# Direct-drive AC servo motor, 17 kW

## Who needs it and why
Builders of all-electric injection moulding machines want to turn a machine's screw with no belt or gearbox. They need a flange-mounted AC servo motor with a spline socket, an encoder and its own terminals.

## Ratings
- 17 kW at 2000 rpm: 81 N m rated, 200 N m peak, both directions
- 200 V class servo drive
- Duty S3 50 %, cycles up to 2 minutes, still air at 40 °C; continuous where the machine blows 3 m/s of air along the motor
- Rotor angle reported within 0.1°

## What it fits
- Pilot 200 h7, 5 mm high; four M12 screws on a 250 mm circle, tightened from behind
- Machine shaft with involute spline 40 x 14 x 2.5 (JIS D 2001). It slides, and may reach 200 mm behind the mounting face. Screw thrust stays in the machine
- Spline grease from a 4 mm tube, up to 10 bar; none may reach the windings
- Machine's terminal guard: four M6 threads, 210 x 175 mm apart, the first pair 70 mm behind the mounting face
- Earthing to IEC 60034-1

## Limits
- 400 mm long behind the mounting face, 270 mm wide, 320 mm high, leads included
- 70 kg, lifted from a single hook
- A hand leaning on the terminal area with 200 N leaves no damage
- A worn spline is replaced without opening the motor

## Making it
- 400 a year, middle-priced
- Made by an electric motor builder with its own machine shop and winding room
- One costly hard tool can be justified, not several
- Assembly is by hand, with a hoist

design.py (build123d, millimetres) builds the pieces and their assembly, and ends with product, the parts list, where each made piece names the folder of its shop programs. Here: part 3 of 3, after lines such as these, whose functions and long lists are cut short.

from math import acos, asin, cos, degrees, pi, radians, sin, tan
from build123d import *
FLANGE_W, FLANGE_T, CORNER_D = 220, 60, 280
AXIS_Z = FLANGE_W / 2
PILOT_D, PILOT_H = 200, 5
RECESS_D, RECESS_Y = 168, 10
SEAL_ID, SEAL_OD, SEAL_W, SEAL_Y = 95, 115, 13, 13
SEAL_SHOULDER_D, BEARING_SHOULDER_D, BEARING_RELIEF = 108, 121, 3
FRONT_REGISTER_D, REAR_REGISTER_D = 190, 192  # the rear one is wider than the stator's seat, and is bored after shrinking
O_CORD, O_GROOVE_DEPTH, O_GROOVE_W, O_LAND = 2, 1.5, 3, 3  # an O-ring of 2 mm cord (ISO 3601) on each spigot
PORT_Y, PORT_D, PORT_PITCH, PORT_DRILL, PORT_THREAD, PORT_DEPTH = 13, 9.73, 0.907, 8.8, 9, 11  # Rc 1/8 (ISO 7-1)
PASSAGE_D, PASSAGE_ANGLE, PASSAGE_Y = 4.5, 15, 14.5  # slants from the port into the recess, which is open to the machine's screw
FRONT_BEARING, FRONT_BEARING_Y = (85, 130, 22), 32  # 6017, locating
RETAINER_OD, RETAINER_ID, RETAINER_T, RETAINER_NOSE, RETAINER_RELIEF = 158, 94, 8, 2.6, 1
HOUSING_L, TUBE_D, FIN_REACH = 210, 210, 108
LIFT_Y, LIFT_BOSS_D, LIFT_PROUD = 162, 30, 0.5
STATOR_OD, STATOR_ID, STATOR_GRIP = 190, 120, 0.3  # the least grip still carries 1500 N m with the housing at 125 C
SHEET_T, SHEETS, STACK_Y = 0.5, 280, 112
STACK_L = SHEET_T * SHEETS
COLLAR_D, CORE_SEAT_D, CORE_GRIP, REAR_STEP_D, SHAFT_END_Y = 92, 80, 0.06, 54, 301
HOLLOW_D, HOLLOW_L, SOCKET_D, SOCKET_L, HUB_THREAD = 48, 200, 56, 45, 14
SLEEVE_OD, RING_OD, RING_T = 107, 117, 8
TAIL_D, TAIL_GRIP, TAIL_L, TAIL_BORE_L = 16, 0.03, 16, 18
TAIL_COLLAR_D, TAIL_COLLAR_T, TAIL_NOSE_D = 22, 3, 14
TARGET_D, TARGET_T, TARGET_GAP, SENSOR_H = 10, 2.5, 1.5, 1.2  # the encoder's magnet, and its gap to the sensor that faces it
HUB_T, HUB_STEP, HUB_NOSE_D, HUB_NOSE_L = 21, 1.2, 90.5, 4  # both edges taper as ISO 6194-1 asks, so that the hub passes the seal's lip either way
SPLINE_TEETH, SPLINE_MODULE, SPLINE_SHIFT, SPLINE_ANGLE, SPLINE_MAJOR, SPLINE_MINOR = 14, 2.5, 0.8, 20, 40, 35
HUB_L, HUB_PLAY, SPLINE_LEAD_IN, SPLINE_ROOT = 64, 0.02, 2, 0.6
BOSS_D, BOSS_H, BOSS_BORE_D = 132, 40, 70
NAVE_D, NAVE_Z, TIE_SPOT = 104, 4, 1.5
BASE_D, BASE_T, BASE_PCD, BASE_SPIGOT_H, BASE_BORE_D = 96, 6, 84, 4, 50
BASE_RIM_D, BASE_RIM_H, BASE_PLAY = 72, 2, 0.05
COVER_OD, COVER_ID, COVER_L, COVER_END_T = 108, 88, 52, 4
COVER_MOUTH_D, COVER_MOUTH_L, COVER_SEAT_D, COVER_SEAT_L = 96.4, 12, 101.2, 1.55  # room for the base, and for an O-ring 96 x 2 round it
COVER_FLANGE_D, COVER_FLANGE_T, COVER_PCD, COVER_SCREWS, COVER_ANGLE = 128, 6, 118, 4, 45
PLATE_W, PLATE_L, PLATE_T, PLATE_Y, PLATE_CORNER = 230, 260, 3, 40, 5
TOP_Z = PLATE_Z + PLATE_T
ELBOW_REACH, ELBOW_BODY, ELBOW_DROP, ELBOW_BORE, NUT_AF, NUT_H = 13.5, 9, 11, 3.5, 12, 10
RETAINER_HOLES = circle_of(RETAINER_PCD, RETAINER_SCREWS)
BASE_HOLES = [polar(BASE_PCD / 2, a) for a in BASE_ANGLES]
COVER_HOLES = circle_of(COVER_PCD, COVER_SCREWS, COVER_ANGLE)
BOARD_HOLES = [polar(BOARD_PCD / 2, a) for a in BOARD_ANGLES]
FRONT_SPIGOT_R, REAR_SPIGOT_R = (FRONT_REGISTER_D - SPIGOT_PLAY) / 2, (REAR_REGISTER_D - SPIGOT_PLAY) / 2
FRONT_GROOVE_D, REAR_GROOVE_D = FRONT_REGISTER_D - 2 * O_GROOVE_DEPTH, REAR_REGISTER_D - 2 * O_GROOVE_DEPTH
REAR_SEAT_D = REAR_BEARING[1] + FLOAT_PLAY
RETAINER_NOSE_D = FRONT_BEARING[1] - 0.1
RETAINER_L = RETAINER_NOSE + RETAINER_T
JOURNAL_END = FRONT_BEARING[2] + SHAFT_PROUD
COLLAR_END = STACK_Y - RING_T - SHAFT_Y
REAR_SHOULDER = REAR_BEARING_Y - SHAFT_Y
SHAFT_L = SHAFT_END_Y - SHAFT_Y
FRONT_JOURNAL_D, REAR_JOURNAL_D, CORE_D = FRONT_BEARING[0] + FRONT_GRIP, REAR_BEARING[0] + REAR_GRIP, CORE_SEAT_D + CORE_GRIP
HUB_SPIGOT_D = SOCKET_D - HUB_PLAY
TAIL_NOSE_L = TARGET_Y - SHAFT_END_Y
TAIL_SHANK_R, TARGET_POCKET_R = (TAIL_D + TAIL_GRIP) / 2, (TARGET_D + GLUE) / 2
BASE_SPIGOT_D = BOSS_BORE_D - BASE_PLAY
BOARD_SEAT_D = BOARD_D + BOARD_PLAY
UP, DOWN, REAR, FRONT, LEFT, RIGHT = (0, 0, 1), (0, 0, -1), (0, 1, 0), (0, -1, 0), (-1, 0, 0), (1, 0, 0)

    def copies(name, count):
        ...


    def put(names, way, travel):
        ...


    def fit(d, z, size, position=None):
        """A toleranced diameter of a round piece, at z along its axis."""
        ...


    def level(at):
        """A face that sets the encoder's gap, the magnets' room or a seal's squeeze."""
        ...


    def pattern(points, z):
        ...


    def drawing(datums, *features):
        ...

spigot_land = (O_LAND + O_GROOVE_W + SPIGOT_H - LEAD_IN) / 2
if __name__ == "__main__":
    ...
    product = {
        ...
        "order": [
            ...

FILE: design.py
            put(copies("Terminal screw", 6), UP, 30),
            put("Terminal lid-1", UP, 15),
            put(["Signal plug hood-1", "Signal plug insert-1", "Signal plug latch-1"], UP, 30),
            {"put": ["Spiral wrap-1"], "in_place": "wound"},
            put(["Grease elbow-1", "Tube nut-1"], LEFT, 20),  # a taper thread with sealant, turned until the nut points down
        ],
        "show": [
            {"move": {"rotor": 1080}, "seconds": 2.5},
            {"move": {"rotor": 1170}, "seconds": 1},
            {"move": {"rotor": 0}, "seconds": 2.5},
        ],
        "tolerances": {
            "Front flange": drawing([[0, PILOT_D / 2 + 5, FLANGE_T], [0, PILOT_D / 2, -2]], fit(PILOT_D, -2, "h7"), fit(SEAL_OD, SEAL_Y + 5, "H8", 0.05),
                                    fit(FRONT_BEARING[1], FRONT_BEARING_Y + 10, "H7", 0.03), fit(2 * FRONT_SPIGOT_R, FLANGE_T + spigot_land, "js7", 0.03),
                                    fit(FRONT_GROOVE_D, FLANGE_T + O_LAND + O_GROOVE_W / 2, "h9"), level([0, BEARING_SHOULDER_D / 2 + 2, FRONT_BEARING_Y])),
            "Housing": drawing([[0, TUBE_D / 2 - 3, 0], [0, FRONT_REGISTER_D / 2, spigot_land]], fit(FRONT_REGISTER_D, spigot_land, "JS7"), fit(STATOR_OD, STACK_Y - FLANGE_T + STACK_L / 2 + 20, "H7", 0.04),
                               fit(REAR_REGISTER_D, HOUSING_L - spigot_land, "JS7", 0.04), level([0, TUBE_D / 2 - 3, HOUSING_L])),
            "Rear bracket": drawing([[0, TUBE_D / 2 - 3, 0], [0, REAR_SPIGOT_R, -spigot_land]], fit(2 * REAR_SPIGOT_R, -spigot_land, "js7"), fit(REAR_SEAT_D, NAVE_Z + 10, "H7", 0.03),
                                    fit(REAR_GROOVE_D, -O_LAND - O_GROOVE_W / 2, "h9"), fit(BOSS_BORE_D, BOSS_H - 3, "H7", 0.03), level([0, BASE_D / 2, BOSS_H]),
                                    *pattern(BASE_HOLES + COVER_HOLES, BOSS_H - 3)),
            "Bearing retainer": drawing([[0, BEARING_SHOULDER_D / 2 + 2, 0], [0, RETAINER_NOSE_D / 2, RETAINER_NOSE / 2]], fit(RETAINER_NOSE_D, RETAINER_NOSE / 2, "h9"),
                                        level([0, RETAINER_OD / 2 - 3, RETAINER_NOSE]), *pattern(RETAINER_HOLES, RETAINER_L - RETAINER_T / 2)),

            "Rotor shaft": drawing([[0, COLLAR_D / 2 - 2, JOURNAL_END], [0, FRONT_JOURNAL_D / 2, 10]], fit(FRONT_JOURNAL_D, 10, "js5"), fit(CORE_D, COLLAR_END + 50, "js6", 0.02),
                                   fit(REAR_JOURNAL_D, REAR_SHOULDER + 10, "js5", 0.02), fit(SOCKET_D, 10, "H7", 0.05), fit(TAIL_D, SHAFT_L - 8, "JS7", 0.05),
                                   level([0, TAIL_COLLAR_D / 2, SHAFT_L])),
            "Rotor sleeve": drawing([[0, SLEEVE_OD / 2 - 5, 0], [0, CORE_SEAT_D / 2, 10]], fit(CORE_SEAT_D, 10, "JS7"), fit(SLEEVE_OD, 10, "h9", 0.05),
                                    level([0, SLEEVE_OD / 2 - 5, STACK_L])),
            "Balance ring": drawing([[0, RING_OD / 2 - 5, 0], [0, CORE_SEAT_D / 2, RING_T / 2]], fit(CORE_SEAT_D, RING_T / 2, "JS7"), fit(RING_OD, RING_T / 2, "h9")),
            "Tail shaft": drawing([[0, TAIL_COLLAR_D / 2 - 1, 0], [0, TAIL_SHANK_R, -8]], fit(2 * TAIL_SHANK_R, -8, "js6"), level([0, 0, TAIL_NOSE_L - TARGET_T]),
                                  fit(2 * TARGET_POCKET_R, TAIL_NOSE_L - TARGET_T / 2, "H8", 0.03)),
            "Spline hub": drawing([[0, SEAL_ID / 2 - 4, HUB_T], [0, HUB_SPIGOT_D / 2, HUB_L - 10]], fit(HUB_SPIGOT_D, HUB_L - 10, "h6"), fit(SEAL_ID, HUB_T / 2, "h6", 0.02),
                                  fit(SPLINE_MINOR, HUB_L - 10, "H7", 0.03)),
            "Encoder base": drawing([[0, BASE_D / 2 - 2, 0], [0, BASE_SPIGOT_D / 2, -2]], fit(BASE_SPIGOT_D, -2, "h7"), fit(BASE_D, BASE_T / 2, "h9"),
                                    fit(BOARD_SEAT_D, BASE_T + BASE_RIM_H / 2, "H8", 0.05), level([0, BASE_BORE_D / 2 + 1, BASE_T]), *pattern(BASE_HOLES + BOARD_HOLES, BASE_T / 2)),
            "Encoder cover": drawing([[0, COVER_OD / 2, 0], [0, COVER_MOUTH_D / 2, 6]], fit(COVER_MOUTH_D, 6, "H9"), fit(COVER_SEAT_D, COVER_SEAT_L / 2, "H9"),
                                     level([0, COVER_SEAT_D / 2 - 1, COVER_SEAT_L]), *pattern(COVER_HOLES, COVER_FLANGE_T / 2)),
        },
        "spec": {
            "grams": 55000,
            "volts": 200,
            "watts": 17000,
            "rpm": 2000,
            "duty": "S3 50 % in still air of 40 C; S1 with 3 m/s of air along the fins",
            "mates": [["Front flange-1", "PCD 250"]],
            "ambient": 100,  # of the board, under its cover at rated duty; its parts and its plug bear 125 C
            "loads": [{"joint": "rotor", "newton_metres": 200},
                      {"on": "Lifting boss-1", "newtons": 1250, "way": UP, "at": [0, LIFT_Y, TOP_Z]},  # twice the motor's weight, for the hoist's snatch
                      {"on": "Terminal plate-1", "newtons": 200, "way": DOWN, "at": [PLATE_W / 2 - 15, PLATE_Y + PLATE_L - 15, TOP_Z]}],  # a hand leans on its far corner
            "flows": [{"of": "grease", "bar": 10, "bore": 2.5, "in": [-FLANGE_W / 2 - ELBOW_REACH, PORT_Y, AXIS_Z - ELBOW_DROP - NUT_H + 1],
                       "out": [-RECESS_D / 2 - 2, PASSAGE_Y - (FLANGE_W / 2 - RECESS_D / 2 - 2) * tan(radians(PASSAGE_ANGLE)), AXIS_Z]}],
        },
    }
